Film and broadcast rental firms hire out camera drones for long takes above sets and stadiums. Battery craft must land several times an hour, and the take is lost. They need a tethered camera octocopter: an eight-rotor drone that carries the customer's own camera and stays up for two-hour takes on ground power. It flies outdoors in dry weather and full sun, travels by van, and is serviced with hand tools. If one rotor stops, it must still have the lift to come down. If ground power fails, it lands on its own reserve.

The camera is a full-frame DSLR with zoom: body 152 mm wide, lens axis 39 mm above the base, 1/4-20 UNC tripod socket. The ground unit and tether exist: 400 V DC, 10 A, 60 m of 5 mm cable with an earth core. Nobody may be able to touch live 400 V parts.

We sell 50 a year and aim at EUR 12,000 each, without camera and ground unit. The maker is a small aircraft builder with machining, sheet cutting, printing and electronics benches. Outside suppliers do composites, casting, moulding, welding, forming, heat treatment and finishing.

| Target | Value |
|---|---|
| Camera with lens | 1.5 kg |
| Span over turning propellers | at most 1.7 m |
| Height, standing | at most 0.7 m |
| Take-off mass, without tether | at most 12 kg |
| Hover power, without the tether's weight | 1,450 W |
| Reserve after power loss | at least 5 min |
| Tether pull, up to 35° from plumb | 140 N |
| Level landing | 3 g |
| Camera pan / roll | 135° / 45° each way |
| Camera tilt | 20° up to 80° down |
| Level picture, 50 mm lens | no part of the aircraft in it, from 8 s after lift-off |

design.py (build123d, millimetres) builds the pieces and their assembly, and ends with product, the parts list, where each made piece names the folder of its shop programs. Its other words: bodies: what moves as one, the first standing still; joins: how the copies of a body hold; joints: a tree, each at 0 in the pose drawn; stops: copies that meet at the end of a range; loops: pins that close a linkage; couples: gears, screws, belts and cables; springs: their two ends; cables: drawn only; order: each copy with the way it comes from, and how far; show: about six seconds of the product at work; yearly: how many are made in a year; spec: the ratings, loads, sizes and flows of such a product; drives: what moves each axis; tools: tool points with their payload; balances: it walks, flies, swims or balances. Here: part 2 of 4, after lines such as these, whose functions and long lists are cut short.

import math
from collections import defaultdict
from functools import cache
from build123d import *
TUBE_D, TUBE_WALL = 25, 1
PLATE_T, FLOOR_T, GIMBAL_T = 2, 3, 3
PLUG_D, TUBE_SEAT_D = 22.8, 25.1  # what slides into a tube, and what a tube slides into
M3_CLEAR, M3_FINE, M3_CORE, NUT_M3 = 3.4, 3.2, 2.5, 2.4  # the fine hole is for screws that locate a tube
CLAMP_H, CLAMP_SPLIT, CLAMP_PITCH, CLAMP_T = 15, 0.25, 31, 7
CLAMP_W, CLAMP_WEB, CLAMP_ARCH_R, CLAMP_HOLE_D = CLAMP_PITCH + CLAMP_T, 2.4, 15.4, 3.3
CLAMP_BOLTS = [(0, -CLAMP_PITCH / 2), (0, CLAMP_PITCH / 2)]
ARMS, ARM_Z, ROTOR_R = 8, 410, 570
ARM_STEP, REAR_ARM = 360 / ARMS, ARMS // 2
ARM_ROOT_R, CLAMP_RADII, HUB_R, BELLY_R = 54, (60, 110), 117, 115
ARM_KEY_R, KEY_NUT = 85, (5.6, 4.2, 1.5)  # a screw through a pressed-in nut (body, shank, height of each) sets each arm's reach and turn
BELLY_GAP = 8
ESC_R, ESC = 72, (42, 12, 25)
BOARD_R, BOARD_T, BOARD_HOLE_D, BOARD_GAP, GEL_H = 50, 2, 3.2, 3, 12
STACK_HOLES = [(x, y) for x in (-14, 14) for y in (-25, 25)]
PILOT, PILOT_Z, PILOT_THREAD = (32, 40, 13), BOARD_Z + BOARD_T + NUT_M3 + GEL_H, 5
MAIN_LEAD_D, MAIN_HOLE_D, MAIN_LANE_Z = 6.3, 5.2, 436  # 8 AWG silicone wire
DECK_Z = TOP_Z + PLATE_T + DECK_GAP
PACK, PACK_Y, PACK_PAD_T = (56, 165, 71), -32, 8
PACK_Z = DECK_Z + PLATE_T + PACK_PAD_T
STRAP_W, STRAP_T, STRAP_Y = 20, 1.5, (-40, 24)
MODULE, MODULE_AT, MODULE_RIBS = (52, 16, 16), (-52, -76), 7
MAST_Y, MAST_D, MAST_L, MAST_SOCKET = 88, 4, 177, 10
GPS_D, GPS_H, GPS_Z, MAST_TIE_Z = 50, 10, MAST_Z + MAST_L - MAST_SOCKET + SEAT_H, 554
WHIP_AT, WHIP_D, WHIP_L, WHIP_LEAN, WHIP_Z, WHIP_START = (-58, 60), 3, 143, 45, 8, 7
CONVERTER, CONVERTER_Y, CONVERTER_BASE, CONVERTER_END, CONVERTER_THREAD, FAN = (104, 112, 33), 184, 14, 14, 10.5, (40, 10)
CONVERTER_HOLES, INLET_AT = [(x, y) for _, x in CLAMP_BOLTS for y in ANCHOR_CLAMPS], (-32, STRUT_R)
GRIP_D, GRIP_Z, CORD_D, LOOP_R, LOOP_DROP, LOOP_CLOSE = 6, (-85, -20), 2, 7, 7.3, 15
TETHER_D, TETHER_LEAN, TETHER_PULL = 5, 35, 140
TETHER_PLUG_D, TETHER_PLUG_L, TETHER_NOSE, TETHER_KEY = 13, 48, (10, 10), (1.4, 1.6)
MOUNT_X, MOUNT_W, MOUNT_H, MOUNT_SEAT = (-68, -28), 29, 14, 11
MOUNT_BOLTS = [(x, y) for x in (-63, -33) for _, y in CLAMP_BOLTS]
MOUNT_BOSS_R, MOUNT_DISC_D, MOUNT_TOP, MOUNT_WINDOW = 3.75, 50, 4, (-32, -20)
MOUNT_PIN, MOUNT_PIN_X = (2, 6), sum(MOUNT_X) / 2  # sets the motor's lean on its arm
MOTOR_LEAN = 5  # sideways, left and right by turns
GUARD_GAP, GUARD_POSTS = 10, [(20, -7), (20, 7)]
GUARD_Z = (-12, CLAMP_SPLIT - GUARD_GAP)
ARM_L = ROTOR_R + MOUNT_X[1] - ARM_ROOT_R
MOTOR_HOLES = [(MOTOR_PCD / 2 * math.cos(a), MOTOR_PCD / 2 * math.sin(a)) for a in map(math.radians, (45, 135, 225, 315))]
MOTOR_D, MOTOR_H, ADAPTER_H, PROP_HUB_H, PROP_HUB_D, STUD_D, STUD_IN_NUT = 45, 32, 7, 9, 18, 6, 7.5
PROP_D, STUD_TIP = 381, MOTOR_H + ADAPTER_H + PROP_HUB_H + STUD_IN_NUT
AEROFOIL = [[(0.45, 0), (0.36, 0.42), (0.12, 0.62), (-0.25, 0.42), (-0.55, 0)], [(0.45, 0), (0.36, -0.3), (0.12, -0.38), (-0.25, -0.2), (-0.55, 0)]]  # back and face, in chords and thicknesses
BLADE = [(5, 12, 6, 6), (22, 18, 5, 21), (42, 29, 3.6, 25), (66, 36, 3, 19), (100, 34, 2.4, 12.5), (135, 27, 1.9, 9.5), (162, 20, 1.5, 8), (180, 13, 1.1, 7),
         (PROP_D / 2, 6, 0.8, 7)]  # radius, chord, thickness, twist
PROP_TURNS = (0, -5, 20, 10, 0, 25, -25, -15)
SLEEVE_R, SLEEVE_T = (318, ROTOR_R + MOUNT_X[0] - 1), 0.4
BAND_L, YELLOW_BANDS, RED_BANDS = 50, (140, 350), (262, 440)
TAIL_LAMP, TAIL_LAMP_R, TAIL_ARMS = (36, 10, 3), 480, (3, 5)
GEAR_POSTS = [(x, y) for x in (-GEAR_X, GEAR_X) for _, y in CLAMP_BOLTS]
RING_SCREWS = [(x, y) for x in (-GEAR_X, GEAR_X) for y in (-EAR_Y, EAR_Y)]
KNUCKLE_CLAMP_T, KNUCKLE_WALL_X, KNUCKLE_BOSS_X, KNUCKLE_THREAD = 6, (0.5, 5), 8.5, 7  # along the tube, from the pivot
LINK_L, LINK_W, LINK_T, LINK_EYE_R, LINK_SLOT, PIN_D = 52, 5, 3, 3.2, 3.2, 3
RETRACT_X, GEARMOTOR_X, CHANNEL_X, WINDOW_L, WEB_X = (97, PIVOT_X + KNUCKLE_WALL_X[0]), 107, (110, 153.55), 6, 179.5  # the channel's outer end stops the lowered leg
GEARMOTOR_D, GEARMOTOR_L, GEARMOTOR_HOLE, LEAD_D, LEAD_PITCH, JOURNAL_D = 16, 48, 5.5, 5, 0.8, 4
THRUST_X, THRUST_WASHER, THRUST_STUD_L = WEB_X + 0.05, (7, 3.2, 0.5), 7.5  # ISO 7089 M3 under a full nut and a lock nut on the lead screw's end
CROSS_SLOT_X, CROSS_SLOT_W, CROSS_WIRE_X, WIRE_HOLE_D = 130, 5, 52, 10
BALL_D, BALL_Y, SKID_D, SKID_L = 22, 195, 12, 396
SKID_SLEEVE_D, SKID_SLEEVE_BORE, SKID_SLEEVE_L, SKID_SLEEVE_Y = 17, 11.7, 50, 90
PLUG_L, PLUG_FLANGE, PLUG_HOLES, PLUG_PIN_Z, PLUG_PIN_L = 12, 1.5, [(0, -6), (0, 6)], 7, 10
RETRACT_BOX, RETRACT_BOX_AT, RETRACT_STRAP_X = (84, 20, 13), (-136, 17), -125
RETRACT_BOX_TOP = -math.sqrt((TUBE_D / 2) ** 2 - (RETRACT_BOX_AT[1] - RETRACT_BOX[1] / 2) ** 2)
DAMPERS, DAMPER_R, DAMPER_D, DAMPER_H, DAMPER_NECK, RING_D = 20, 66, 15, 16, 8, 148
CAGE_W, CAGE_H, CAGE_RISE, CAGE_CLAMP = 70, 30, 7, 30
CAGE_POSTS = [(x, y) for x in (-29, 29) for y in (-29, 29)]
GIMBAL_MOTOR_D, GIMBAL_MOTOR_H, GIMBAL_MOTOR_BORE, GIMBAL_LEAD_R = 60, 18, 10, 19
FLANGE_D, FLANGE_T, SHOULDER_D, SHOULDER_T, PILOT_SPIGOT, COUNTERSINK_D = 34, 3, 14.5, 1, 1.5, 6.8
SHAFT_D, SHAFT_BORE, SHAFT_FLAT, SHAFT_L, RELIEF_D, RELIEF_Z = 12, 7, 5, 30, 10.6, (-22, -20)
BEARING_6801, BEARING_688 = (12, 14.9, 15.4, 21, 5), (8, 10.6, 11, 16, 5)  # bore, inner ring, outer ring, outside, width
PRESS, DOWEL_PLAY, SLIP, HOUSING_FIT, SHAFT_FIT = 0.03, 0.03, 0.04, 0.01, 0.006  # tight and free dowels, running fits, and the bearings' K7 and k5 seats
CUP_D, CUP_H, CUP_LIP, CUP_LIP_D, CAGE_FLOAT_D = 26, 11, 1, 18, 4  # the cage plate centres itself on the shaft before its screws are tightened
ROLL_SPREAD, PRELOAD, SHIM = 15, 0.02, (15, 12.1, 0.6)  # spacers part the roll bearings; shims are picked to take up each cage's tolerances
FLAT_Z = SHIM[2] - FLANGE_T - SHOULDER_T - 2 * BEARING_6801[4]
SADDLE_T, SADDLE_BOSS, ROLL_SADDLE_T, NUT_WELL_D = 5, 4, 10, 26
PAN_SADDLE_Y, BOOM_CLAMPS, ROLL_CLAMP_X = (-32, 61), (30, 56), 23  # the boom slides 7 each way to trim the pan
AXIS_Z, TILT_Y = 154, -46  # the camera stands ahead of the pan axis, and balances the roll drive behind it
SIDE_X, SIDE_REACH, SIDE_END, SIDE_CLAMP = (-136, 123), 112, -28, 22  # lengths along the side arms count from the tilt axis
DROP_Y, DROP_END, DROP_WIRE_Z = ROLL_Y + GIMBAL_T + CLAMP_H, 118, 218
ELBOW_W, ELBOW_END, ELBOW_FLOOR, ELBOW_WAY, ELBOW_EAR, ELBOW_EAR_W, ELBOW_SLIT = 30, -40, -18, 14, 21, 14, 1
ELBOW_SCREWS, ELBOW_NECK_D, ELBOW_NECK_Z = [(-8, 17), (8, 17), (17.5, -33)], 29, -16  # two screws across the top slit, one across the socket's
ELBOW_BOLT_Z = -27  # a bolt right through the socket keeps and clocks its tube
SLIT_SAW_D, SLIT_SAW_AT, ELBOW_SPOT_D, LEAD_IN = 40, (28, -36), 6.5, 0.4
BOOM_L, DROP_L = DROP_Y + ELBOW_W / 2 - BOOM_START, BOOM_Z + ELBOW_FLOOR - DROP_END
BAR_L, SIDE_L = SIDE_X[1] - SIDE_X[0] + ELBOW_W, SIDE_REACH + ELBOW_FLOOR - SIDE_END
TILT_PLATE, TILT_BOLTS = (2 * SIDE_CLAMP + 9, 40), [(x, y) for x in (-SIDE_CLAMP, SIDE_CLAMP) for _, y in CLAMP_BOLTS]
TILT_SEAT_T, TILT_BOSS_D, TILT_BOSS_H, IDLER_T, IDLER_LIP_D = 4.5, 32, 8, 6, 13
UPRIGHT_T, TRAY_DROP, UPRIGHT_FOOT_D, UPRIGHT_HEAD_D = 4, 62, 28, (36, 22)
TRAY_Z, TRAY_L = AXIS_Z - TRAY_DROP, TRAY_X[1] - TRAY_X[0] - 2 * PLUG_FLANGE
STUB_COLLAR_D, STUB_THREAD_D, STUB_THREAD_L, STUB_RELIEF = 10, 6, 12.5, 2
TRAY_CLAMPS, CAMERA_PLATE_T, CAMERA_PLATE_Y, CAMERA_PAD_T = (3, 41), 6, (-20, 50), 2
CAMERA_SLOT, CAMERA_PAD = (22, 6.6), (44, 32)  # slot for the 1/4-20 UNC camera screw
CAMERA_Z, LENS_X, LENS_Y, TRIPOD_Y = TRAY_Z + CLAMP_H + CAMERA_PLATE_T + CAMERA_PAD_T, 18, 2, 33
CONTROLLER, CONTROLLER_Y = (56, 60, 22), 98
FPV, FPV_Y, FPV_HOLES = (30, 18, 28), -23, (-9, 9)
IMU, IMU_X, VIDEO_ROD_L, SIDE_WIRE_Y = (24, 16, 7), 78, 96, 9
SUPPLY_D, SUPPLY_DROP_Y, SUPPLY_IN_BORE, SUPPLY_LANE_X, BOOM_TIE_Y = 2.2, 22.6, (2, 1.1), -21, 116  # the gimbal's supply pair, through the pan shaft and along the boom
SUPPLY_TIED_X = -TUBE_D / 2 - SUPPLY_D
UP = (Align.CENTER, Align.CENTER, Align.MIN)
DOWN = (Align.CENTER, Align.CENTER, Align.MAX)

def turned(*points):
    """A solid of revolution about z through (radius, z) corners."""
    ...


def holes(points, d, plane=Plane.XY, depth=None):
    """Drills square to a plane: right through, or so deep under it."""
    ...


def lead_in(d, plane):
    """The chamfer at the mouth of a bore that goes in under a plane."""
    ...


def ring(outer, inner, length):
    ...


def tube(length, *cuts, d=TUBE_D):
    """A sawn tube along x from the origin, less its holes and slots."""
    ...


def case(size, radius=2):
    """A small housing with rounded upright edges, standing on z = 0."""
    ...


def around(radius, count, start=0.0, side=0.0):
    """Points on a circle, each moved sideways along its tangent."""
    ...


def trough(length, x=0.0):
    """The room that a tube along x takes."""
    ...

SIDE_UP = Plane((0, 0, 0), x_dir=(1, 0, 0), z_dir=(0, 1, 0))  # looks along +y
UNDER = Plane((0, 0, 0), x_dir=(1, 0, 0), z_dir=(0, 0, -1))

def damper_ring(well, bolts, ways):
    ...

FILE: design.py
@cache
def make_upper_ring():
    with BuildPart() as plate:
        extrude(damper_ring(54, RING_SCREWS, GEAR_POSTS), amount=GIMBAL_T)
    return plate.part


@cache
def make_lower_ring():
    with BuildPart() as plate:
        extrude(damper_ring(GIMBAL_MOTOR_D + 4, CAGE_POSTS, RING_SCREWS), amount=GIMBAL_T)
    return plate.part


@cache
def make_motor_plate():
    with BuildPart() as plate:
        with BuildSketch():
            RectangleRounded(CAGE_W, CAGE_W, 6)
            Circle(GIMBAL_MOTOR_BORE / 2, mode=Mode.SUBTRACT)
            with Locations((0, -GIMBAL_LEAD_R), (0, GIMBAL_LEAD_R)):
                SlotOverall(14, 8, mode=Mode.SUBTRACT)  # for the motor's leads
            with Locations(*CAGE_POSTS, *MOTOR_HOLES, *[(x, y) for _, x in CLAMP_BOLTS for y in (-CAGE_CLAMP, CAGE_CLAMP)]):
                Circle(M3_CLEAR / 2, mode=Mode.SUBTRACT)
        extrude(amount=GIMBAL_T)
    return plate.part


def cage_plate(spread):
    """The cage's outer plate, with a boss for two 6801 bearings so far apart."""
    top, seat = Plane.XY.offset(CUP_H + spread), BEARING_6801[3] - HOUSING_FIT
    with BuildPart() as plate:
        with BuildSketch():
            RectangleRounded(CAGE_W, CAGE_W, 6)
            with PolarLocations(CAGE_W / 2 + 16, 4):
                Circle(26, mode=Mode.SUBTRACT)
        extrude(amount=GIMBAL_T)
        Cylinder(CUP_D / 2, CUP_H + spread, align=UP)
        add(holes([(0, 0)], seat, top, CUP_H + spread - CUP_LIP), mode=Mode.SUBTRACT)
        add(lead_in(seat, top), mode=Mode.SUBTRACT)
        add(holes([(0, 0)], CUP_LIP_D), mode=Mode.SUBTRACT)
        add(holes(CAGE_POSTS, CAGE_FLOAT_D), mode=Mode.SUBTRACT)
    return plate.part


@cache
def make_cage_plate():
    return cage_plate(0)


@cache
def make_roll_cage_plate():
    return cage_plate(ROLL_SPREAD)


@cache
def make_outer_spacer():
    return ring(BEARING_6801[3] - 0.1, SHOULDER_D + 1, ROLL_SPREAD)


@cache
def make_inner_spacer():
    """A little shorter than the outer one, so that the shaft's nut preloads the bearings."""
    return ring(SHOULDER_D, SHAFT_D + 0.1, ROLL_SPREAD - PRELOAD)


def gimbal_shaft(spread):
    r, seat, pilot, shoulder = SHAFT_D / 2, (SHAFT_D + SHAFT_FIT) / 2, (GIMBAL_MOTOR_BORE - SLIP) / 2, SHIM[2] - FLANGE_T - SHOULDER_T
    end, relief = -SHAFT_L - spread, [z - spread for z in RELIEF_Z]
    with BuildPart() as shaft:
        add(turned((SHAFT_BORE / 2, PILOT_SPIGOT), (SHAFT_BORE / 2, end), (r - 0.7, end), (r, end + 0.7), (r, relief[0]), (RELIEF_D / 2, relief[0]),
                   (RELIEF_D / 2, relief[1]), (seat, relief[1]), (seat, shoulder), (SHOULDER_D / 2, shoulder), (SHOULDER_D / 2, -FLANGE_T),
                   (FLANGE_D / 2, -FLANGE_T), (FLANGE_D / 2, 0), (pilot, 0), (pilot, PILOT_SPIGOT)))
        with Locations((SHAFT_FLAT, 0, FLAT_Z - spread)):
            Box(5, 20, 20, align=(Align.MIN, Align.CENTER, Align.MAX), mode=Mode.SUBTRACT)  # the flat that drives the saddle
        with Locations(*[UNDER.offset(FLANGE_T).location * Pos(x, y) for x, y in MOTOR_HOLES]):
            CounterSinkHole(M3_CLEAR / 2, COUNTERSINK_D / 2, FLANGE_T, 90)  # ISO 10642 M3
    return shaft.part


@cache
def make_gimbal_shaft():
    return gimbal_shaft(0)


@cache
def make_roll_shaft():
    return gimbal_shaft(ROLL_SPREAD)


def shaft_socket():
    """The D-shaped hole by which the gimbal shaft drives a saddle."""
    with BuildSketch() as hole:
        Circle(SHAFT_D / 2 + 0.05)
        with Locations((SHAFT_FLAT + 0.03, 0)):
            Rectangle(5, 20, align=(Align.MIN, Align.CENTER), mode=Mode.SUBTRACT)
        fillet([v for v in hole.vertices() if v.X > 0], 1.1)
    return hole.sketch


@cache
def make_pan_saddle():
    with BuildPart() as saddle:
        with BuildSketch():
            with Locations((0, sum(PAN_SADDLE_Y) / 2)):
                RectangleRounded(CLAMP_W + 2, PAN_SADDLE_Y[1] - PAN_SADDLE_Y[0], 5)
            with Locations((0, sum(BOOM_CLAMPS) / 2)):
                RectangleRounded(20, 16, 4, mode=Mode.SUBTRACT)
        extrude(amount=-SADDLE_T)
        Cylinder(SHOULDER_D / 2, SADDLE_BOSS, align=UP)
        extrude(shaft_socket(), amount=20, both=True, mode=Mode.SUBTRACT)
        add(holes([(x, y) for _, x in CLAMP_BOLTS for y in BOOM_CLAMPS], 3), mode=Mode.SUBTRACT)
        add(holes([(x, FPV_Y) for x in FPV_HOLES], M3_CLEAR), mode=Mode.SUBTRACT)
    return saddle.part


@cache
def make_roll_saddle():
    with BuildPart() as saddle:
        with BuildSketch():
            RectangleRounded(2 * ROLL_CLAMP_X + 9, CLAMP_W + 2, 4.5)
        extrude(amount=-ROLL_SADDLE_T)
        Cylinder(SHOULDER_D / 2, SADDLE_BOSS, align=UP)
        extrude(shaft_socket(), amount=20, both=True, mode=Mode.SUBTRACT)
        add(holes([(0, 0)], NUT_WELL_D, UNDER.offset(ROLL_SADDLE_T), ROLL_SADDLE_T - SADDLE_T), mode=Mode.SUBTRACT)
        add(holes([(x, y) for x in (-ROLL_CLAMP_X, ROLL_CLAMP_X) for _, y in CLAMP_BOLTS], 3), mode=Mode.SUBTRACT)
    return saddle.part


def elbow_outline():
    """The elbow's block seen along its cross bore, with the two pinch ears."""
    w, ear = ELBOW_W / 2, ELBOW_EAR_W / 2
    half = [(w, ELBOW_NECK_Z), (w, 7), (ear, 13.5), (ear, ELBOW_EAR)]
    with BuildSketch() as outline:
        Polygon(*half, *[(-y, z) for y, z in half[::-1]], align=None)
        fillet([v for v in outline.vertices() if abs(v.Y - 7) < 0.01], 8)
        fillet([v for v in outline.vertices() if abs(v.Y - 13.5) < 0.01], 8.2)
    return outline.sketch


def pinch_elbow():
    """The elbow as milled, with its bores, slits and pinch screw holes."""
    with BuildPart() as elbow:
        with BuildSketch(Plane.YZ):
            add(elbow_outline())
        extrude(amount=ELBOW_W / 2, both=True)
        with BuildSketch(Plane.XY.offset(ELBOW_NECK_Z)) as neck:
            Circle(ELBOW_NECK_D / 2)
            Rectangle(ELBOW_EAR, ELBOW_EAR_W, align=(Align.MIN, Align.CENTER))
            fillet([v for v in neck.vertices() if abs(abs(v.Y) - ELBOW_EAR_W / 2) < 0.01 and v.X < ELBOW_EAR - 1], 4.2)
        extrude(amount=ELBOW_END - ELBOW_NECK_Z)
        add(holes([(0, 0)], TUBE_SEAT_D, Plane.YZ), mode=Mode.SUBTRACT)
        add(holes([(0, 0)], TUBE_SEAT_D, UNDER.offset(-ELBOW_END), ELBOW_FLOOR - ELBOW_END), mode=Mode.SUBTRACT)
        add(holes([(0, 0)], ELBOW_WAY, UNDER.offset(-ELBOW_END), -ELBOW_END), mode=Mode.SUBTRACT)
        add(lead_in(TUBE_SEAT_D, UNDER.offset(-ELBOW_END)), mode=Mode.SUBTRACT)
        Box(2 * ELBOW_W, ELBOW_SLIT, 2 * ELBOW_EAR, align=UP, mode=Mode.SUBTRACT)
        with BuildSketch(Plane.XZ), Locations(SLIT_SAW_AT):
            Circle(SLIT_SAW_D / 2)
        extrude(amount=ELBOW_SLIT / 2, both=True, mode=Mode.SUBTRACT)
        add(holes(ELBOW_SCREWS[:2], ELBOW_SPOT_D, Plane.XZ.offset(ELBOW_W), ELBOW_W - ELBOW_EAR_W / 2), mode=Mode.SUBTRACT)
        add(holes(ELBOW_SCREWS, 3, Plane.XZ), mode=Mode.SUBTRACT)
        add(holes(ELBOW_SCREWS, M3_CLEAR, Plane.XZ.offset(ELBOW_W), ELBOW_W), mode=Mode.SUBTRACT)
    return elbow.part


@cache
def make_elbow():
    with BuildPart() as elbow:
        add(pinch_elbow())
        add(holes([(0, ELBOW_BOLT_Z)], M3_FINE, Plane.XZ), mode=Mode.SUBTRACT)
    return elbow.part


def wire_holes(xs, plane):
    """Cable holes through one wall of a tube, on the side that the plane faces."""
    return holes([(x, 0) for x in xs], WIRE_HOLE_D, plane.offset(TUBE_D), TUBE_D)


def elbow_hole(length):
    """The hole for an elbow's cross bolt, in a tube that ends on the socket's floor."""
    return holes([(length + ELBOW_BOLT_Z - ELBOW_FLOOR, 0)], M3_FINE)


@cache
def make_boom():
    return tube(BOOM_L)


@cache
def make_drop_tube():
    return tube(DROP_L, wire_holes([AXIS_Z - DROP_END, DROP_WIRE_Z - DROP_END], Plane.XZ), elbow_hole(DROP_L))


@cache
def make_roll_bar():
    start = SIDE_X[0] - ELBOW_W / 2
    return tube(BAR_L, wire_holes([-start], SIDE_UP), wire_holes([x - start for x in SIDE_X], Plane.XZ))


@cache
def make_side_arm():
    return tube(SIDE_L, wire_holes([SIDE_WIRE_Y - SIDE_END], Plane.XZ), elbow_hole(SIDE_L))


@cache
def make_tray_tube():
    inset = PLUG_PIN_Z - PLUG_FLANGE
    return tube(TRAY_L, holes([(inset, 0), (TRAY_L - inset, 0)], PIN_D + DOWEL_PLAY, SIDE_UP.offset(TUBE_D), TUBE_D))


@cache
def make_tilt_cheek():
    with BuildPart() as plate:
        with BuildSketch():
            RectangleRounded(TILT_PLATE[0], TILT_PLATE[1], 4)
            SlotOverall(32, 20, mode=Mode.SUBTRACT)
            with Locations(*TILT_BOLTS):
                Circle(M3_CLEAR / 2, mode=Mode.SUBTRACT)
        extrude(amount=GIMBAL_T)
    return plate.part


@cache
def make_tilt_motor_seat():
    with BuildPart() as seat:
        with BuildSketch():
            RectangleRounded(*TILT_PLATE, 4)
        extrude(amount=TILT_SEAT_T)
        Cylinder(TILT_BOSS_D / 2, TILT_BOSS_H, align=UP)
        with BuildSketch():
            SlotOverall(26, 8)  # for the motor's leads
        extrude(amount=TILT_BOSS_H, mode=Mode.SUBTRACT)
        add(holes(MOTOR_HOLES, M3_CLEAR), mode=Mode.SUBTRACT)
        add(holes(TILT_BOLTS, 3), mode=Mode.SUBTRACT)
    return seat.part


@cache
def make_tilt_bearing_seat():
    with BuildPart() as seat:
        with BuildSketch():
            RectangleRounded(*TILT_PLATE, 4)
        extrude(amount=IDLER_T)
        add(holes([(0, 0)], BEARING_688[3] - HOUSING_FIT, Plane.XY.offset(IDLER_T), BEARING_688[4]), mode=Mode.SUBTRACT)  # seat for a 688 bearing
        add(lead_in(BEARING_688[3] - HOUSING_FIT, Plane.XY.offset(IDLER_T)), mode=Mode.SUBTRACT)
        add(holes([(0, 0)], IDLER_LIP_D), mode=Mode.SUBTRACT)
        add(holes(TILT_BOLTS, 3), mode=Mode.SUBTRACT)
    return seat.part


@cache
def make_stub_shaft():
    r, seat, end = STUB_THREAD_D / 2, (BEARING_688[0] + SHAFT_FIT) / 2, SHOULDER_T + BEARING_688[4]
    with BuildPart() as stub:
        add(turned((0, -STUB_THREAD_L), (r - 0.7, -STUB_THREAD_L), (r, -STUB_THREAD_L + 0.7), (r, -STUB_RELIEF), (r - 0.7, -STUB_RELIEF), (r - 0.7, 0),
                   (STUB_COLLAR_D / 2, 0),
                   (STUB_COLLAR_D / 2, SHOULDER_T), (seat, SHOULDER_T), (seat, end - 0.3), (seat - 0.3, end), (0, end)))
    return stub.part


def upright(head_d):
    """The plan of a tray upright, with the tilt axis at the origin and the tray tube below it."""
    with BuildSketch() as plan:
        with BuildLine():
            lean = math.asin((head_d - UPRIGHT_FOOT_D) / 2 / TRAY_DROP)
            top, foot = [(d / 2 * math.cos(lean), y - d / 2 * math.sin(lean)) for d, y in ((head_d, 0), (UPRIGHT_FOOT_D, -TRAY_DROP))]
            ThreePointArc(top, (0, head_d / 2), (-top[0], top[1]))
            Line((-top[0], top[1]), (-foot[0], foot[1]))
            ThreePointArc((-foot[0], foot[1]), (0, -TRAY_DROP - UPRIGHT_FOOT_D / 2), foot)
            Line(foot, top)
        make_face()
        with Locations((0, -TRAY_DROP / 2 - 2)):
            SlotOverall(28, 11, rotation=90, mode=Mode.SUBTRACT)
        with Locations(*[(x, y - TRAY_DROP) for x, y in PLUG_HOLES]):
            Circle(M3_CLEAR / 2, mode=Mode.SUBTRACT)
    return plan.sketch


@cache
def make_drive_upright():
    with BuildPart() as plate:
        extrude(upright(UPRIGHT_HEAD_D[0]), amount=UPRIGHT_T)
        add(holes(MOTOR_HOLES, M3_CLEAR), mode=Mode.SUBTRACT)
    return plate.part


@cache
def make_idle_upright():
    with BuildPart() as plate:
        extrude(upright(UPRIGHT_HEAD_D[1]), amount=UPRIGHT_T)
        add(holes([(0, 0)], STUB_THREAD_D + 0.1), mode=Mode.SUBTRACT)
    return plate.part


@cache
def make_camera_plate():
    """The plate with two ribs under it, which are the upper halves of its clamps; the origin is on the tray tube's axis."""
    middle, bolts = sum(TRAY_CLAMPS) / 2, [(x, y) for x in TRAY_CLAMPS for _, y in CLAMP_BOLTS]
    with BuildPart() as plate:
        with BuildSketch(Plane.XY.offset(CLAMP_H)):
            with Locations((middle, sum(CAMERA_PLATE_Y) / 2)):
                RectangleRounded(TRAY_CLAMPS[1] - TRAY_CLAMPS[0] + 10, CAMERA_PLATE_Y[1] - CAMERA_PLATE_Y[0], 2)
            with Locations((middle, 0)):
                RectangleRounded(24, 26, 5, mode=Mode.SUBTRACT)
            with Locations((LENS_X, TRIPOD_Y)):
                SlotOverall(*CAMERA_SLOT, rotation=90, mode=Mode.SUBTRACT)
        extrude(amount=CAMERA_PLATE_T)
        with BuildSketch(Plane.XY.offset(CLAMP_SPLIT)), Locations(*[(x, 0) for x in TRAY_CLAMPS]):
            RectangleRounded(CLAMP_T + 1, CLAMP_W, 2)
        extrude(amount=CLAMP_H - CLAMP_SPLIT)
        add(trough(100, middle), mode=Mode.SUBTRACT)
        add(holes(bolts, 3, UNDER, KNUCKLE_THREAD), mode=Mode.SUBTRACT)
        add(holes(bolts, M3_CORE, UNDER, KNUCKLE_THREAD + 1.5), mode=Mode.SUBTRACT)
    return plate.part


@cache
def make_camera_pad():
    with BuildPart() as pad:
        with BuildSketch():
            with Locations((sum(TRAY_CLAMPS) / 2 - LENS_X, 0)):
                RectangleRounded(*CAMERA_PAD, 3)
            SlotOverall(*CAMERA_SLOT, rotation=90, mode=Mode.SUBTRACT)
        extrude(amount=CAMERA_PAD_T)
    return pad.part


# ---------------------------------------------------------------- bought units

def teeth(count, inner, outer, z0, z1, width):
    """A wound stator: a ring, and a tooth with its coil and shoe for each slot."""
    with BuildPart() as stator:
        with BuildSketch(Plane.XY.offset(z0 + 1.5)):
            Circle(outer)
            Circle(outer - 1, mode=Mode.SUBTRACT)
            with PolarLocations(outer, count, 180 / count):
                Rectangle(4, 1.6, mode=Mode.SUBTRACT)
            Circle(inner + 3)
            Circle(inner, mode=Mode.SUBTRACT)
        extrude(amount=z1 - z0 - 3)
        with BuildSketch(Plane.XY.offset(z0)):
            with PolarLocations((inner + outer + 1.6) / 2, count):
                Rectangle(outer - inner - 3, width)
        extrude(amount=z1 - z0)
    return stator.part


def magnets(count, inner, outer, z0, z1):
    with BuildPart() as poles:
        with BuildSketch(Plane.XY.offset(z0)):
            with PolarLocations((inner + outer) / 2, count):
                Rectangle(outer - inner, 4.6 * inner / count)
        extrude(amount=z1 - z0)
    return poles.part


@cache
def make_motor_base():
    with BuildPart() as base:
        add(turned((4.5, 0), (20, 0), (21, 2), (21, 5.5), (6.5, 5.5), (6.5, 25), (4.5, 25)))
        with PolarLocations(21, 12, 15), Locations((0, 0, 2)):
            Cylinder(2.6, 4, align=UP, mode=Mode.SUBTRACT)  # vents
        add(holes(MOTOR_HOLES, 3, UNDER, 5), mode=Mode.SUBTRACT)
    return base.part


@cache
def make_motor_stator():
    return teeth(12, 6.5, 19.7, 7, 25, 4.6)


@cache
def make_motor_bearing():
    return ring(9, 4.06, 4)  # shielded 684


@cache
def make_motor_bell():
    r = MOTOR_D / 2
    with BuildPart() as bell:
        add(turned((r - 1, 6), (r, 6), (r, 27), (r - 1, 28.5), (13, MOTOR_H), (2, MOTOR_H), (2, 25.2), (5, 25.2), (5, 29.5), (13, 29.5), (r - 1, 26)))
        add(magnets(14, 20, r - 0.6, 8.5, 23.5))
        add(holes(around(16.5, 6), 6, Plane.XY.offset(MOTOR_H), 6.5), mode=Mode.SUBTRACT)  # vents
    return bell.part


@cache
def make_motor_shaft():
    seat, tip = MOTOR_H + ADAPTER_H, STUD_TIP
    with BuildPart() as shaft:
        add(turned((0, 0.1), (3.5, 0.1), (3.5, 0.9), (2, 0.9), (2, MOTOR_H), (11, MOTOR_H), (11, MOTOR_H + 3), (PROP_HUB_D / 2, seat), (STUD_D / 2, seat),
                   (STUD_D / 2, tip - 0.6), (STUD_D / 2 - 0.6, tip), (0, tip)))
    return shaft.part


def propeller(hand):
    """Two twisted blades on a hub; hand 1 lifts when it turns anticlockwise, seen from above."""
    with BuildPart() as blade:
        for radius, chord, thick, twist in BLADE:
            with BuildSketch(Plane((radius, 0, PROP_HUB_H / 2 + radius / 60), x_dir=(0, math.cos(turn := math.radians(hand * twist)), math.sin(turn)),
                                   z_dir=(1, 0, 0))):
                with BuildLine():
                    for face in AEROFOIL:
                        Spline(*[(hand * along * chord, high * thick) for along, high in face])
                make_face()
        loft()
    with BuildPart() as prop:
        Cylinder(PROP_HUB_D / 2, PROP_HUB_H, align=UP)
        add([blade.part, blade.part.rotate(Axis.Z, 180)])
        Hole(STUD_D / 2 + 0.03)
    return prop.part


@cache
def make_left_propeller():
    return propeller(1)


@cache
def make_right_propeller():
    return propeller(-1)


@cache
def make_gimbal_base():
    with BuildPart() as base:
        add(turned((7.6, 0), (28, 0), (28, 3), (15.5, 3), (15.5, 6), (11.5, 6), (11.5, 11.5), (7.6, 11.5)))
        add(holes(MOTOR_HOLES, 3, UNDER, 5.6), mode=Mode.SUBTRACT)
    return base.part


@cache
def make_gimbal_stator():
    return teeth(12, 15.5, 26.5, 4, 13, 7)


@cache
def make_gimbal_rotor():
    r, h = GIMBAL_MOTOR_D / 2, GIMBAL_MOTOR_H
    with BuildPart() as rotor:
        add(turned((r - 1.2, 3.5), (r, 3.5), (r, 15), (26, 15.5), (25, h), (GIMBAL_MOTOR_BORE / 2, h), (GIMBAL_MOTOR_BORE / 2, 0.3), (7.55, 0.3), (7.55, 11.7),
                   (15, 11.7), (15, 13.8), (r - 1.2, 13.8)))
        add(magnets(14, 27, r - 0.7, 5, 12))
        add(holes(MOTOR_HOLES, 3, Plane.XY.offset(h), 5.6), mode=Mode.SUBTRACT)
    return rotor.part


@cache
def make_gearmotor():
    with BuildPart() as motor:
        add(turned((0, -GEARMOTOR_L), (GEARMOTOR_D / 2 - 1, -GEARMOTOR_L), (GEARMOTOR_D / 2 - 0.2, -GEARMOTOR_L + 1), (GEARMOTOR_D / 2 - 0.2, -20),
                   (GEARMOTOR_D / 2, -20), (GEARMOTOR_D / 2, 0), (2.03, 0), (2.03, -8), (0, -8)))
        add(holes([(-GEARMOTOR_HOLE, 0), (GEARMOTOR_HOLE, 0)], 2, Plane.XY, 4), mode=Mode.SUBTRACT)
    return motor.part


@cache
def make_lead_screw():
    end, shoulder = CHANNEL_X[1] - 0.2 - GEARMOTOR_X, THRUST_X - GEARMOTOR_X
    tip = shoulder + THRUST_STUD_L
    with BuildPart() as screw:
        add(turned((0, -7.95), (2, -7.95), (2, 0.1), (LEAD_D / 2, 0.1), (LEAD_D / 2, end), (JOURNAL_D / 2, end), (JOURNAL_D / 2, shoulder), (1.5, shoulder),
                   (1.5, tip - 0.3), (1.2, tip), (0, tip)))
    return screw.part


@cache
def make_speed_controller():
    with BuildPart() as esc:
        Box(*ESC, align=(Align.MIN, Align.CENTER, Align.MIN))
        with Locations(*[(ESC[0] / 2 + 3, ESC[1] / 2, z) for z in range(4, ESC[2] - 2, 4)]):
            Box(ESC[0] - 10, 5, 2, mode=Mode.SUBTRACT)  # cooling fins
    return esc.part


@cache
def make_autopilot():
    with BuildPart() as pilot:
        add(case((36, 58, 2), 4))
        add(case(PILOT))
        add(holes(STACK_HOLES, M3_CLEAR), mode=Mode.SUBTRACT)
    return pilot.part


@cache
def make_pilot_mount():
    with BuildPart() as mount:
        add(turned((0, 0), (3.5, 0), (3.5, 2), (2.8, GEL_H / 2), (3.5, GEL_H - 2), (3.5, GEL_H), (0, GEL_H)))
        for end in (UNDER, Plane.XY.offset(GEL_H)):
            add(holes([(0, 0)], 3, end, PILOT_THREAD), mode=Mode.SUBTRACT)
    return mount.part


@cache
def make_converter():
    """Two fans blow down into the fins, and the air leaves at both sides; the origin is on the hub's axis, level with the underside."""
    w, length, h = CONVERTER
    finned = length - 2 * CONVERTER_END
    fans = [(0, CONVERTER_Y + way * (FAN[0] / 2 + 1), h) for way in (-1, 1)]
    with BuildPart() as converter:
        with Locations((0, CONVERTER_Y)):
            add(case(CONVERTER, 4))
        with Locations((0, CONVERTER_Y, CONVERTER_BASE)), GridLocations(0, finned / 14, 1, 14):
            Box(w, 4, h, align=UP, mode=Mode.SUBTRACT)
        with Locations(*fans):
            Box(FAN[0], *FAN, align=DOWN)
            Cylinder(FAN[0] / 2 - 1, FAN[1], align=DOWN, mode=Mode.SUBTRACT)
            Cylinder(FAN[0] / 4, FAN[1], align=DOWN)
        add(holes(CONVERTER_HOLES, 3, Plane.XY.offset(CONVERTER_THREAD), CONVERTER_THREAD), mode=Mode.SUBTRACT)
        with Locations(INLET_AT):
            Cylinder(TETHER_NOSE[0] / 2 + 0.03, TETHER_NOSE[1], align=UP, mode=Mode.SUBTRACT)  # the tether's socket
            with Locations((TETHER_NOSE[0] / 2, 0)):
                Box(TETHER_KEY[0] + 0.2, TETHER_KEY[1] + 0.1, TETHER_NOSE[1], align=UP, mode=Mode.SUBTRACT)
    return converter.part


@cache
def make_pack():
    with BuildPart() as pack:
        Box(*PACK, align=UP)
        fillet(pack.edges(), 4)
    return pack.part


def strap(outline):
    """A band of even thickness round an outline."""
    with BuildPart() as band:
        with BuildSketch():
            add(outline)
            offset(amount=STRAP_T)
            add(outline, mode=Mode.SUBTRACT)
        extrude(amount=STRAP_W / 2, both=True)
    return band.part


@cache
def make_pack_strap():
    with BuildSketch() as outline:
        Rectangle(PACK[0], PACK_Z + PACK[2] - DECK_Z, align=(Align.CENTER, Align.MIN))
        fillet(outline.vertices().group_by(Axis.Y)[-1], 4)
    return strap(outline.sketch)


@cache
def make_gear_strap():
    r, near, far, low = TUBE_D / 2, RETRACT_BOX_AT[1] - RETRACT_BOX[1] / 2, RETRACT_BOX_AT[1] + RETRACT_BOX[1] / 2, RETRACT_BOX_TOP - RETRACT_BOX[2]

    def touch(x, y, side):
        turn = math.atan2(y, x) + side * math.acos(r / math.hypot(x, y))
        return r * math.cos(turn), r * math.sin(turn)

    with BuildSketch() as outline:
        with BuildLine():
            Polyline(touch(near, low, -1), (near, low), (far, low), (far, RETRACT_BOX_TOP), touch(far, RETRACT_BOX_TOP, 1))
            ThreePointArc(touch(far, RETRACT_BOX_TOP, 1), (-r, 0), touch(near, low, -1))
        make_face()
    return strap(outline.sketch)


def round_both(big, small, apart):
    """The outline of a band round a tube at the origin and a cable beside it, on +x."""
    turn = math.degrees(math.acos((big - small) / 2 / apart))
    (x0, y0), (x1, y1) = around(big / 2, 1, turn)[0], around(small / 2, 1, turn)[0]
    with BuildSketch() as outline:
        with BuildLine():
            ThreePointArc((x0, y0), (-big / 2, 0), (x0, -y0))
            Line((x0, -y0), (apart + x1, -y1))
            ThreePointArc((apart + x1, -y1), (apart + small / 2, 0), (apart + x1, y1))
            Line((apart + x1, y1), (x0, y0))
        make_face()
    return outline.sketch


@cache
def make_tether_strap():
    return strap(round_both(TUBE_D, TETHER_D, (TUBE_D + TETHER_D) / 2))


def cable_tie(big, small, apart):
    outline = round_both(big, small, apart)
    with BuildPart() as tie:
        with BuildSketch():
            add(outline)
            offset(amount=1)
            with Locations((apart + small / 2 + 2.4, 0)):
                Rectangle(4.5, 3.5)  # its head
            add(outline, mode=Mode.SUBTRACT)
        extrude(amount=1.25, both=True)
    return tie.part


@cache
def make_mast_tie():
    return cable_tie(MAST_D, 3, 3.6)


@cache
def make_boom_tie():
    return cable_tie(TUBE_D, 2 * SUPPLY_D, -SUPPLY_TIED_X)

@cache
def make_tether_grip():
    """A braided sleeve that draws tight on the tether as it is pulled, and hangs by a cord loop that opens by hand."""
    with BuildPart() as grip:
        with BuildLine(Plane.YZ) as loop:
            top = CenterArc((0, -LOOP_DROP), LOOP_R, -LOOP_CLOSE, 180 + 2 * LOOP_CLOSE)
            for end, way in ((0, -1), (1, 1)):
                Line(top @ end, top @ end + (top % end) * way * 15)
        path = loop.wire()
        with BuildSketch(Plane(path @ 0, z_dir=path % 0)):
            Circle(CORD_D / 2)
        sweep(path=path)
        with Locations((0, 0, GRIP_Z[1])):
            Cylinder(GRIP_D / 2, GRIP_Z[1] - GRIP_Z[0], align=DOWN)
        add(holes([(0, 0)], TETHER_D, Plane.XY.offset(GRIP_Z[1]), -GRIP_Z[0]), mode=Mode.SUBTRACT)
    return grip.part


@cache
def make_changeover_module():
    with BuildPart() as module:
        with BuildSketch(Plane.YZ), Locations((0, MODULE[2] / 2)):
            RectangleRounded(MODULE[1], MODULE[2], 5)
        extrude(amount=MODULE[0] / 2, both=True)
        with BuildSketch(*[Plane.YZ.offset(MODULE[0] * ((k + 1) / MODULE_RIBS - 0.5)) for k in range(MODULE_RIBS - 1)]), Locations((0, MODULE[2] / 2)):
            Rectangle(MODULE[1] + 2, MODULE[2] + 2)
            RectangleRounded(MODULE[1] - 2, MODULE[2] - 2, 4, mode=Mode.SUBTRACT)
        extrude(amount=0.6, both=True, mode=Mode.SUBTRACT)  # the seams between its ribs
    return module.part


@cache
def make_bullet_plug():
    with BuildPart() as plug:
        add(turned((MAIN_LEAD_D / 2, -21), (4.2, -21), (5.2, -17), (5.2, -1), (4.7, 0), (5.2, 1), (5.2, 17), (4.2, 21), (MAIN_LEAD_D / 2, 21)))
    return plug.part


@cache
def make_gimbal_plug():
    with BuildPart() as plug:
        Box(16, 8, 25)
        chamfer(plug.edges().filter_by(Axis.Z).group_by(Axis.X)[0], 2.5)  # the key of an XT60 pair
        add(holes([(-3.6, 0), (3.6, 0)], 2.2), mode=Mode.SUBTRACT)
    return plug.part


@cache
def make_gps():
    r = GPS_D / 2
    with BuildPart() as gps:
        add(turned((0, 0), (r - 8, 0), (r, 3), (r, 6), (r - 4, 8.5), (r - 13, GPS_H), (0, GPS_H)))
    return gps.part


@cache
def make_whip():
    with BuildPart() as whip:
        Cylinder(WHIP_D / 2, WHIP_L, align=UP)
        fillet(whip.edges().sort_by(Axis.Z)[-1], 1)
    return whip.part


@cache
def make_head_lamp():
    with BuildPart() as lamp:
        Box(10, 20, BELLY_GAP, align=(Align.MAX, Align.CENTER, Align.MIN))
    return lamp.part


@cache
def make_lamp_lens():
    with BuildPart() as lens:
        Cylinder(3, 4, align=UP)
        fillet(lens.edges().sort_by(Axis.Z)[-1], 2.5)
    return lens.part


@cache
def make_side_lamp():
    with BuildPart() as lamp:
        add(case((10, 10, 11), 3))
        fillet(lamp.edges().group_by(Axis.Z)[-1], 2)
    return lamp.part


@cache
def make_tail_lamp():
    with BuildPart() as lamp:
        with Locations((0, 0, 2 - TUBE_D / 2)):
            Box(TAIL_LAMP[0], TAIL_LAMP[1], TAIL_LAMP[2] + 2, align=DOWN)
        fillet(lamp.edges().group_by(Axis.Z)[0], 0.8)
        add(trough(2 * TAIL_LAMP[0]), mode=Mode.SUBTRACT)  # its foam tape takes the tube's curve
    return lamp.part


@cache
def make_cell_monitor():
    return case((12, 24, 18))


@cache
def make_receiver():
    return case((26, 40, 11))


@cache
def make_retract_controller():
    return case(RETRACT_BOX, 1)


@cache
def make_gimbal_controller():
    with BuildPart() as controller:
        add(case(CONTROLLER, 4))
        add(holes([(y, x) for x, y in CLAMP_BOLTS], 3, Plane.XY.offset(CONTROLLER[2]), 7), mode=Mode.SUBTRACT)
    return controller.part


@cache
def make_pilot_camera():
    with BuildPart() as camera:
        Box(*FPV, align=DOWN)
        fillet(camera.edges().filter_by(Axis.Y), 2)
        with Locations(Plane.XZ.offset(FPV[1] / 2).location * Pos(0, -FPV[2] / 2)):
            add(turned((0, 0), (9, 0), (9, 4), (7, 5), (7, 14), (3.5, 14), (2.5, 11), (0, 11)))
        add(holes([(x, 0) for x in FPV_HOLES], 3, Plane.XY, 6.5), mode=Mode.SUBTRACT)
    return camera.part


@cache
def make_video_sender():
    with BuildPart() as sender:
        add(turned((0, 24), (0, -VIDEO_ROD_L), (3, -VIDEO_ROD_L), (4, -VIDEO_ROD_L + 1.5), (4.7, -2), (TUBE_D / 2, -2), (TUBE_D / 2, 0), (PLUG_D / 2, 0),
                   (PLUG_D / 2, 24)))
    return sender.part


@cache
def make_tray_sensor():
    with BuildPart() as sensor:
        with Locations((0, 0, TUBE_D / 2 - 2)):
            add(case((IMU[0], IMU[1], IMU[2] + 2)))
        add(trough(2 * IMU[0]), mode=Mode.SUBTRACT)  # its foam tape takes the tube's curve
    return sensor.part


def stacked(rows):
    """A loft through rounded rectangles: z, x0, x1, y0, y1, corner radius."""
    with BuildPart() as part:
        for z, x0, x1, y0, y1, r in rows:
            with BuildSketch(Plane.XY.offset(z)):
                with Locations(((x0 + x1) / 2, (y0 + y1) / 2)):
                    RectangleRounded(x1 - x0, y1 - y0, r)
        loft(ruled=True)
    return part.part


CAMERA_BODY = [(0, -85, 61, 14, 54, 9), (3, -88, 64, 11, 57, 11), (66, -88, 64, 11, 57, 11), (76, -87, 62, 12, 57, 12), (83, -82, 57, 15, 55, 12),
               (87, -70, 48, 20, 52, 10)]
CAMERA_GRIP = [(0.5, -84, -50, -9, 30, 12), (4, -87, -47, -13, 30, 14), (56, -87, -48, -14, 30, 14), (64, -87, -45, -17, 30, 14), (72, -86, -45, -14, 30, 14),
               (81, -81, -47, 0, 30, 12), (85, -74, -50, 14, 36, 8)]
CAMERA_PRISM = [(70, -38, 38, 4, 58, 10), (84, -30, 30, -2, 60, 8), (89, -27, 27, -6, 61, 7), (102, -21, 21, -1, 61, 7), (110, -17, 17, 8, 58, 7),
                (112, -12, 12, 18, 54, 5)]


def bayonet():
    """The lens's spigot with its three lugs."""
    with BuildPart() as mount:
        Cylinder(25, 6, align=DOWN)
        with PolarLocations(25, 3), Locations((0, 0, -6)):
            Box(5, 16, 2, align=UP)
    return mount.part


@cache
def make_camera():
    """A full-frame DSLR body, with its origin under the lens axis."""
    axis = AXIS_Z - CAMERA_Z
    with BuildPart() as camera:
        add(stacked(CAMERA_BODY))
        add(stacked(CAMERA_GRIP))
        add(stacked(CAMERA_PRISM))
        with Locations(Plane.XZ.offset(-LENS_Y).location * Pos(0, axis)):
            Cone(38, 36, 14, align=DOWN)  # lens mount
            add(bayonet(), mode=Mode.SUBTRACT)
        with Locations(Pos(42, 33, 84) * Rot(0, 12, 0)):
            Cylinder(11, 9, align=UP)  # mode dial
        with Locations(Pos(-66, -3, 75) * Rot(35, 0, 0)):
            Cylinder(5, 4.5, align=UP)  # shutter button
        with Locations((0, 40, 111)):
            Box(20, 20, 2.5, align=UP)  # hot shoe
        with Locations((0, 62, 92)):
            Box(34, 10, 22)  # eyecup
        with Locations((2, 57, 38)):
            Box(66, 2, 50, mode=Mode.SUBTRACT)  # screen
        add(holes([(0, TRIPOD_Y)], 6.35, Plane.XY.offset(7), 7), mode=Mode.SUBTRACT)  # 1/4-20 UNC tripod socket
    return camera.part


@cache
def make_lens():
    with BuildPart() as lens:
        add(turned((0, 0), (33, 0), (33, 8), (36.5, 12), (36.5, 22), (38, 23), (38, 42), (36.5, 43), (36.5, 52), (38, 53), (38, 70), (37, 71), (39, 76),
                   (39, 84), (36, 84), (35, 80),
                   (31, 80), (29, 77), (26, 77), (17, 68), (0, 68)))
        add(bayonet())
    return lens.part


@cache
def make_lens_glass():
    with BuildPart() as glass:
        Cylinder(16, 5, align=UP)
        with Locations((0, 0, 5 - 32)):
            Sphere(32, mode=Mode.INTERSECT)
    return glass.part


@cache
def make_shutter_trigger():
    return case((8, 6, 18))


@cache
def make_camera_screw():
    grip = CAMERA_PLATE_T + CAMERA_PAD_T + 5
    with BuildPart() as screw:
        add(turned((0, -grip), (2.6, -grip), (3.175, -grip + 0.6), (3.175, 0), (7, 0), (7, 3), (6, 4), (0, 4)))
        with Locations((0, 0, 2.5)):
            Box(14, 1.6, 2, align=UP, mode=Mode.SUBTRACT)
    return screw.part


@cache
def make_damper():
    neck, top, r = DAMPER_NECK / 2, DAMPER_H + GIMBAL_T, DAMPER_D / 2
    with BuildPart() as damper:
        with BuildSketch(Plane.XZ):
            with BuildLine():
                Polyline((5.5, 1.5), (6, 1.5), (6, 0), (neck, 0), (neck, -GIMBAL_T), (neck + 1, -GIMBAL_T), (neck, -GIMBAL_T - 1.5),
                         (2, -GIMBAL_T - 1.5), (2, 3))
                ThreePointArc((2, 3), (r - 2, DAMPER_H / 2), (2, DAMPER_H - 3))
                Polyline((2, DAMPER_H - 3), (2, top + 1.5), (neck, top + 1.5), (neck + 1, top), (neck, top), (neck, DAMPER_H), (6, DAMPER_H),
                         (6, DAMPER_H - 1.5), (5.5, DAMPER_H - 1.5))
                ThreePointArc((5.5, DAMPER_H - 1.5), (r, DAMPER_H / 2), (5.5, 1.5))
            make_face()
        revolve(axis=Axis.Z)
    return damper.part


@cache
def make_safety_tie():
    with BuildPart() as tie:
        with BuildSketch(Plane.XZ):
            with Locations((4.6, DAMPER_H / 2)):
                RectangleRounded(9.6, DAMPER_H + 2 * GIMBAL_T + 5, 1.2)
                RectangleRounded(7.6, DAMPER_H + 2 * GIMBAL_T + 3, 0.2, mode=Mode.SUBTRACT)
        extrude(amount=1.25, both=True)
    return tie.part


@cache
def make_ball_foot():
    with BuildPart() as ball:
        Sphere(BALL_D / 2)
        add(holes([(0, 0)], SKID_SLEEVE_BORE, Plane.XY.offset(SKID_L / 2 - BALL_Y), BALL_D), mode=Mode.SUBTRACT)
    return ball.part


@cache
def make_sleeve(length):
    return ring(TUBE_D + 2 * SLEEVE_T, TUBE_D, length)


@cache
def make_grommet():
    """A grommet as it sits in the wall of a tube along x, on the +z side."""
    r = TUBE_D / 2
    with BuildPart() as grommet:
        Cylinder(WIRE_HOLE_D / 2 + 0.8, TUBE_D, align=UP)
        Cylinder(r + 0.8, TUBE_D, rotation=(0, 90, 0), mode=Mode.INTERSECT)
        Cylinder(r - TUBE_WALL - 0.8, TUBE_D, rotation=(0, 90, 0), mode=Mode.SUBTRACT)
        add(Pos(-r, 0, 0) * tube(TUBE_D, holes([(r, 0)], WIRE_HOLE_D)), mode=Mode.SUBTRACT)
        add(holes([(0, 0)], WIRE_HOLE_D - 2), mode=Mode.SUBTRACT)
    return grommet.part


@cache
def make_tube_cap():
    r, bore = TUBE_D / 2, TUBE_D / 2 - TUBE_WALL + 0.04
    with BuildPart() as cap:
        add(turned((0, 1), (r - 0.5, 1), (r, 0.5), (r, 0), (bore, 0), (bore, -7), (bore - 0.6, -8), (bore - 1.4, -8), (bore - 1.4, -0.5), (0, -0.5)))
    return cap.part


@cache
def make_tube_bush():
    """An open cap, where leads leave a tube's end."""
    with BuildPart() as bush:
        add(make_tube_cap())
        Hole(TUBE_D / 2 - TUBE_WALL - 1.3)
    return bush.part


@cache
def make_tether_plug():
    r, nose, shoulder = TETHER_PLUG_D / 2, TETHER_NOSE[0] / 2, TETHER_PLUG_L - TETHER_NOSE[1]
    with BuildPart() as plug:
        add(turned((0, 0), (3.5, 0), (r - 1, 16), (r, 17), (r, shoulder), (nose, shoulder), (nose, TETHER_PLUG_L), (nose - 0.8, TETHER_PLUG_L),
                   (nose - 0.8, shoulder + 2), (0, shoulder + 2)))
        with Locations((nose, 0, TETHER_PLUG_L)):
            Box(*TETHER_KEY, TETHER_NOSE[1], align=DOWN)
    return plug.part


# ---------------------------------------------------------------- standard parts

def socket(across, top, depth):
    with BuildPart() as key:
        with BuildSketch(Plane.XY.offset(top)):
            RegularPolygon(across / 2, 6, major_radius=False)
        extrude(amount=-depth)
    return key.part


@cache
def make_cap_screw(length, d=3):
    head, key = {2: (3.8, 1.5), 3: (5.5, 2.5)}[d]
    with BuildPart() as screw:
        add(turned((0, -length), (0.38 * d, -length), (d / 2, 0.12 * d - length), (d / 2, 0), (head / 2, 0), (head / 2, 0.9 * d),
                   (head / 2 - 0.08 * d, d), (0, d)))
        add(socket(key, d, 0.55 * d), mode=Mode.SUBTRACT)
    return screw.part


@cache
def make_button_screw(length):
    with BuildPart() as screw:
        add(turned((0, -length), (1.15, -length), (1.5, 0.36 - length), (1.5, 0), (2.85, 0), (2.85, 0.25), (2.6, 0.66), (1.3, 1.65), (0, 1.65)))
        add(socket(2, 1.65, 1), mode=Mode.SUBTRACT)
    return screw.part


@cache
def make_countersunk_screw(length):
    with BuildPart() as screw:
        add(turned((0, -length), (1.2, -length), (1.5, 0.3 - length), (1.5, -1.86), (3.36, 0), (0, 0)))
        add(socket(2, 0, 1.1), mode=Mode.SUBTRACT)
    return screw.part


@cache
def make_hexagon(across, d, height, crown=0):
    """A nut or standoff; a lock nut has a round crown."""
    with BuildPart() as nut:
        with BuildSketch():
            RegularPolygon(across / 2, 6, major_radius=False)
        extrude(amount=height)
        if crown:
            Cylinder(across / 2 - 0.2, height + crown, align=UP)
        Hole(d / 2)
    return nut.part


@cache
def make_spacer(length, outer=6, inner=3.2):
    return ring(outer, inner, length)


@cache
def make_thrust_washer():
    return ring(*THRUST_WASHER)


@cache
def make_shim():
    return ring(*SHIM)


@cache
def make_dowel(d, length):
    with BuildPart() as pin:
        Cylinder(d / 2, length, align=UP)
        chamfer(pin.edges().filter_by(GeomType.CIRCLE), d / 10)
    return pin.part


@cache
def make_insert():
    with BuildPart() as insert:
        Cylinder(2, 6, align=DOWN)
        Hole(1.5)
    return insert.part


@cache
def make_key_nut():
    with BuildPart() as nut:
        Cylinder(KEY_NUT[0] / 2, KEY_NUT[2], align=UP)
        Cylinder(KEY_NUT[1] / 2, KEY_NUT[2], align=DOWN)
        Hole(1.5)
    return nut.part


@cache
def make_e_clip():
    with BuildPart() as clip:
        add(ring(7, 3.2, 0.6))
        Box(5, 2.7, 2, align=(Align.MIN, Align.CENTER, Align.CENTER), mode=Mode.SUBTRACT)
    return clip.part


@cache
def make_inner_ring(size):
    return ring(size[1], size[0], size[4])


@cache
def make_outer_ring(size):
    with BuildPart() as outer:
        add(ring(size[3], size[2], size[4]))
        chamfer(outer.edges().filter_by(GeomType.CIRCLE).group_by(SortBy.RADIUS)[-1], 0.3)
    return outer.part


# ---------------------------------------------------------------- where each copy sits, and how it gets there

places, bodies, joins, joints, stops, drives, loops, couples, springs = defaultdict(list), {"frame": []}, [], [], [], [], [], [], []
X, Y, Z, FLIP = (1, 0, 0), (0, 1, 0), (0, 0, 1), Rot(180, 0, 0)


def put(piece, place, body="frame"):
    """Adds a copy of a piece to a body, and gives its name."""
    places[piece].append(place)
    bodies.setdefault(body, []).append(name := f"{piece}-{len(places[piece])}")
    return name


def put_all(piece, place, points, body="frame", z=0.0, turn=Rot()):
    return [put(piece, place * Pos(x, y, z) * turn, body) for x, y in points]


def spot(place, point):
    return [round(v, 3) for v in (place * Pos(*point)).position]


def heading(place, way):
    return [round(v, 5) + 0.0 for v in (place * Pos(*way)).position - place.position]


def fit(copies, way=Z, travel=40):
    """A step of assembly; way is given in the first copy's own axes."""
    copies = [copies] if isinstance(copies, str) else copies
    piece, _, number = copies[0].rpartition("-")
    return {"put": copies, "from": heading(places[piece][int(number) - 1], way), "travel": travel}


def built(name, steps, way, travel):
    """A group that is built aside and then brought in."""
    return [{"group": name, "steps": steps}, {"put": ["@" + name], "from": list(way), "travel": travel}]


def first(copy):
    return {"put": [copy]}


def wound(*copies):
    return {"put": list(copies), "in_place": "wound"}


def join(how, one, *others):
    joins.extend([one, other, how] for other in others)


def clamp(place, held, body="frame", piece="Clamp half"):
    """A pair of clamp halves round a tube along the place's x: the upper one, then the lower one."""
    halves = put(piece, place, body), put(piece, place * FLIP, body)
    join("clamp", held, *halves)
    return halves


def cross_bolt(piece, place, across, body="frame"):
    """The steps for a bolt along the place's z through something so wide, and for its lock nut."""
    return [fit(put(piece, place * Pos(0, 0, across / 2), body)), fit(put("Lock nut", place * Pos(0, 0, -across / 2) * FLIP, body), travel=15)]


def grommet(held, at, along, out, body="frame"):
    """The step that puts a grommet in a tube's cable hole; at is on the tube's axis."""
    join("snap", held, name := put("Grommet", Plane(at, x_dir=along, z_dir=out).location, body))
    return fit(name, travel=10)


def tube_cap(held, at, out, body="frame", piece="Tube cap"):
    join("press", held, name := put(piece, Plane(at, z_dir=out).location, body))
    return fit(name, travel=15)


def hinge(name, on, moves, at, axis, **more):
    joints.append({"name": name, "type": "hinge", "on": on, "moves": moves, "at": list(at), "axis": list(axis), **more})


def arm_place(k):
    """Arm 0 is the nose; they count anticlockwise from above."""
    return Pos(0, 0, ARM_Z) * Rot(0, 0, ARM_STEP * k - 90)


def motor_lean(k):
    """The motor's turn about its arm, so that its thrust turns the craft the same way as its drag does."""
    return Rot(-MOTOR_LEAN if k % 2 else MOTOR_LEAN, 0, 0)


def rotor_arm(k):
    """One arm with its mount, motor and markings: the tube, the steps that build it, and those that fit its propeller."""
    root, rotor, orange = arm_place(k), f"rotor {k + 1}", k in (1, ARMS - 1)
    tip = root * Pos(ROTOR_R, 0, 0) * motor_lean(k)
    seat = tip * Pos(0, 0, MOUNT_TOP)
    arm = put("Arm", root * Pos(ARM_ROOT_R, 0, 0) * Rot(180 * (k % 2), 0, 0))
    mount, cap = (put("Front motor mount", tip), put("Front mount cap", tip)) if orange else (put("Motor mount", tip), put("Mount cap", tip))
    join("clamp", arm, mount, cap)
    fixed = [put("Motor base", seat), put("Motor stator", seat), *[put("Motor bearing", seat * Pos(0, 0, z)) for z in (1, 21)]]
    moving = [put("Motor bell", seat, rotor), put("Left-hand motor shaft" if k % 2 else "Motor shaft", seat, rotor)]
    marks = [("White sleeve", SLEEVE_R[0])] if orange else [*[("Yellow band", r) for r in YELLOW_BANDS],
                                                            *[("Red band", r) for r in RED_BANDS]] if k == 0 else []
    sleeves = [put(piece, root * Pos(r, 0, 0) * Rot(0, 90, 0)) for piece, r in sorted(marks, key=lambda m: m[1])]
    join("crimp", arm, *sleeves)  # shrunk on with hot air
    bushes = [tube_cap(arm, spot(root, (r, 0, 0)), heading(root, (way, 0, 0)), piece="Tube bush") for r, way in ((ARM_ROOT_R, -1), (ARM_ROOT_R + ARM_L, 1))]
    head = [first(mount), fit(fixed + moving), fit(put_all("Motor screw", tip, MOTOR_HOLES, z=CLAMP_SPLIT, turn=FLIP), travel=20)]
    pin = put("Mount pin", tip * Pos(MOUNT_PIN_X, 0, -MOUNT_H))
    join("press", cap, pin)
    steps = [first(arm), *[fit(s, travel=ARM_L) for s in sleeves], *bushes,
             *built(f"mount cap {k + 1}", [first(cap), fit(pin, (0, 0, -1), 10)], heading(tip, (0, 0, -1)), 40), *built(f"motor {k + 1}", head, heading(tip, Z), 40),
             fit(put_all("Front guard spacer" if orange else "Guard spacer", tip, GUARD_POSTS, z=GUARD_Z[1]), X, 20),
             fit(put_all("Mount screw", tip, MOUNT_BOLTS, z=MOUNT_SEAT)),
             fit(put_all("Guard screw", tip, GUARD_POSTS, z=GUARD_Z[0], turn=FLIP))]
    if k in TAIL_ARMS:
        join("glue", arm, lamp := put("Tail lamp", root * Pos(TAIL_LAMP_R, 0, 0)))  # on double-sided foam tape
        steps.append(fit(lamp, (0, 0, -1)))
    hub = seat * Pos(0, 0, MOTOR_H + ADAPTER_H) * Rot(0, 0, PROP_TURNS[k] + 90 - ARM_STEP * k)
    propeller = put("Right propeller" if k % 2 else "Left propeller", hub, rotor)
    nut = put("Dark prop nut" if k % 2 else "Prop nut", hub * Pos(0, 0, PROP_HUB_H), rotor)
    hinge(rotor, "frame", rotor, spot(seat, (0, 0, 0)), heading(seat, (0, 0, -1 if k % 2 else 1)))
    drives.append({"joint": rotor, "by": [fixed[1], moving[0]], "rated": 0.5, "peak": 0.65, "speed": 40800})
    return arm, steps, [fit(propeller), fit(nut)]
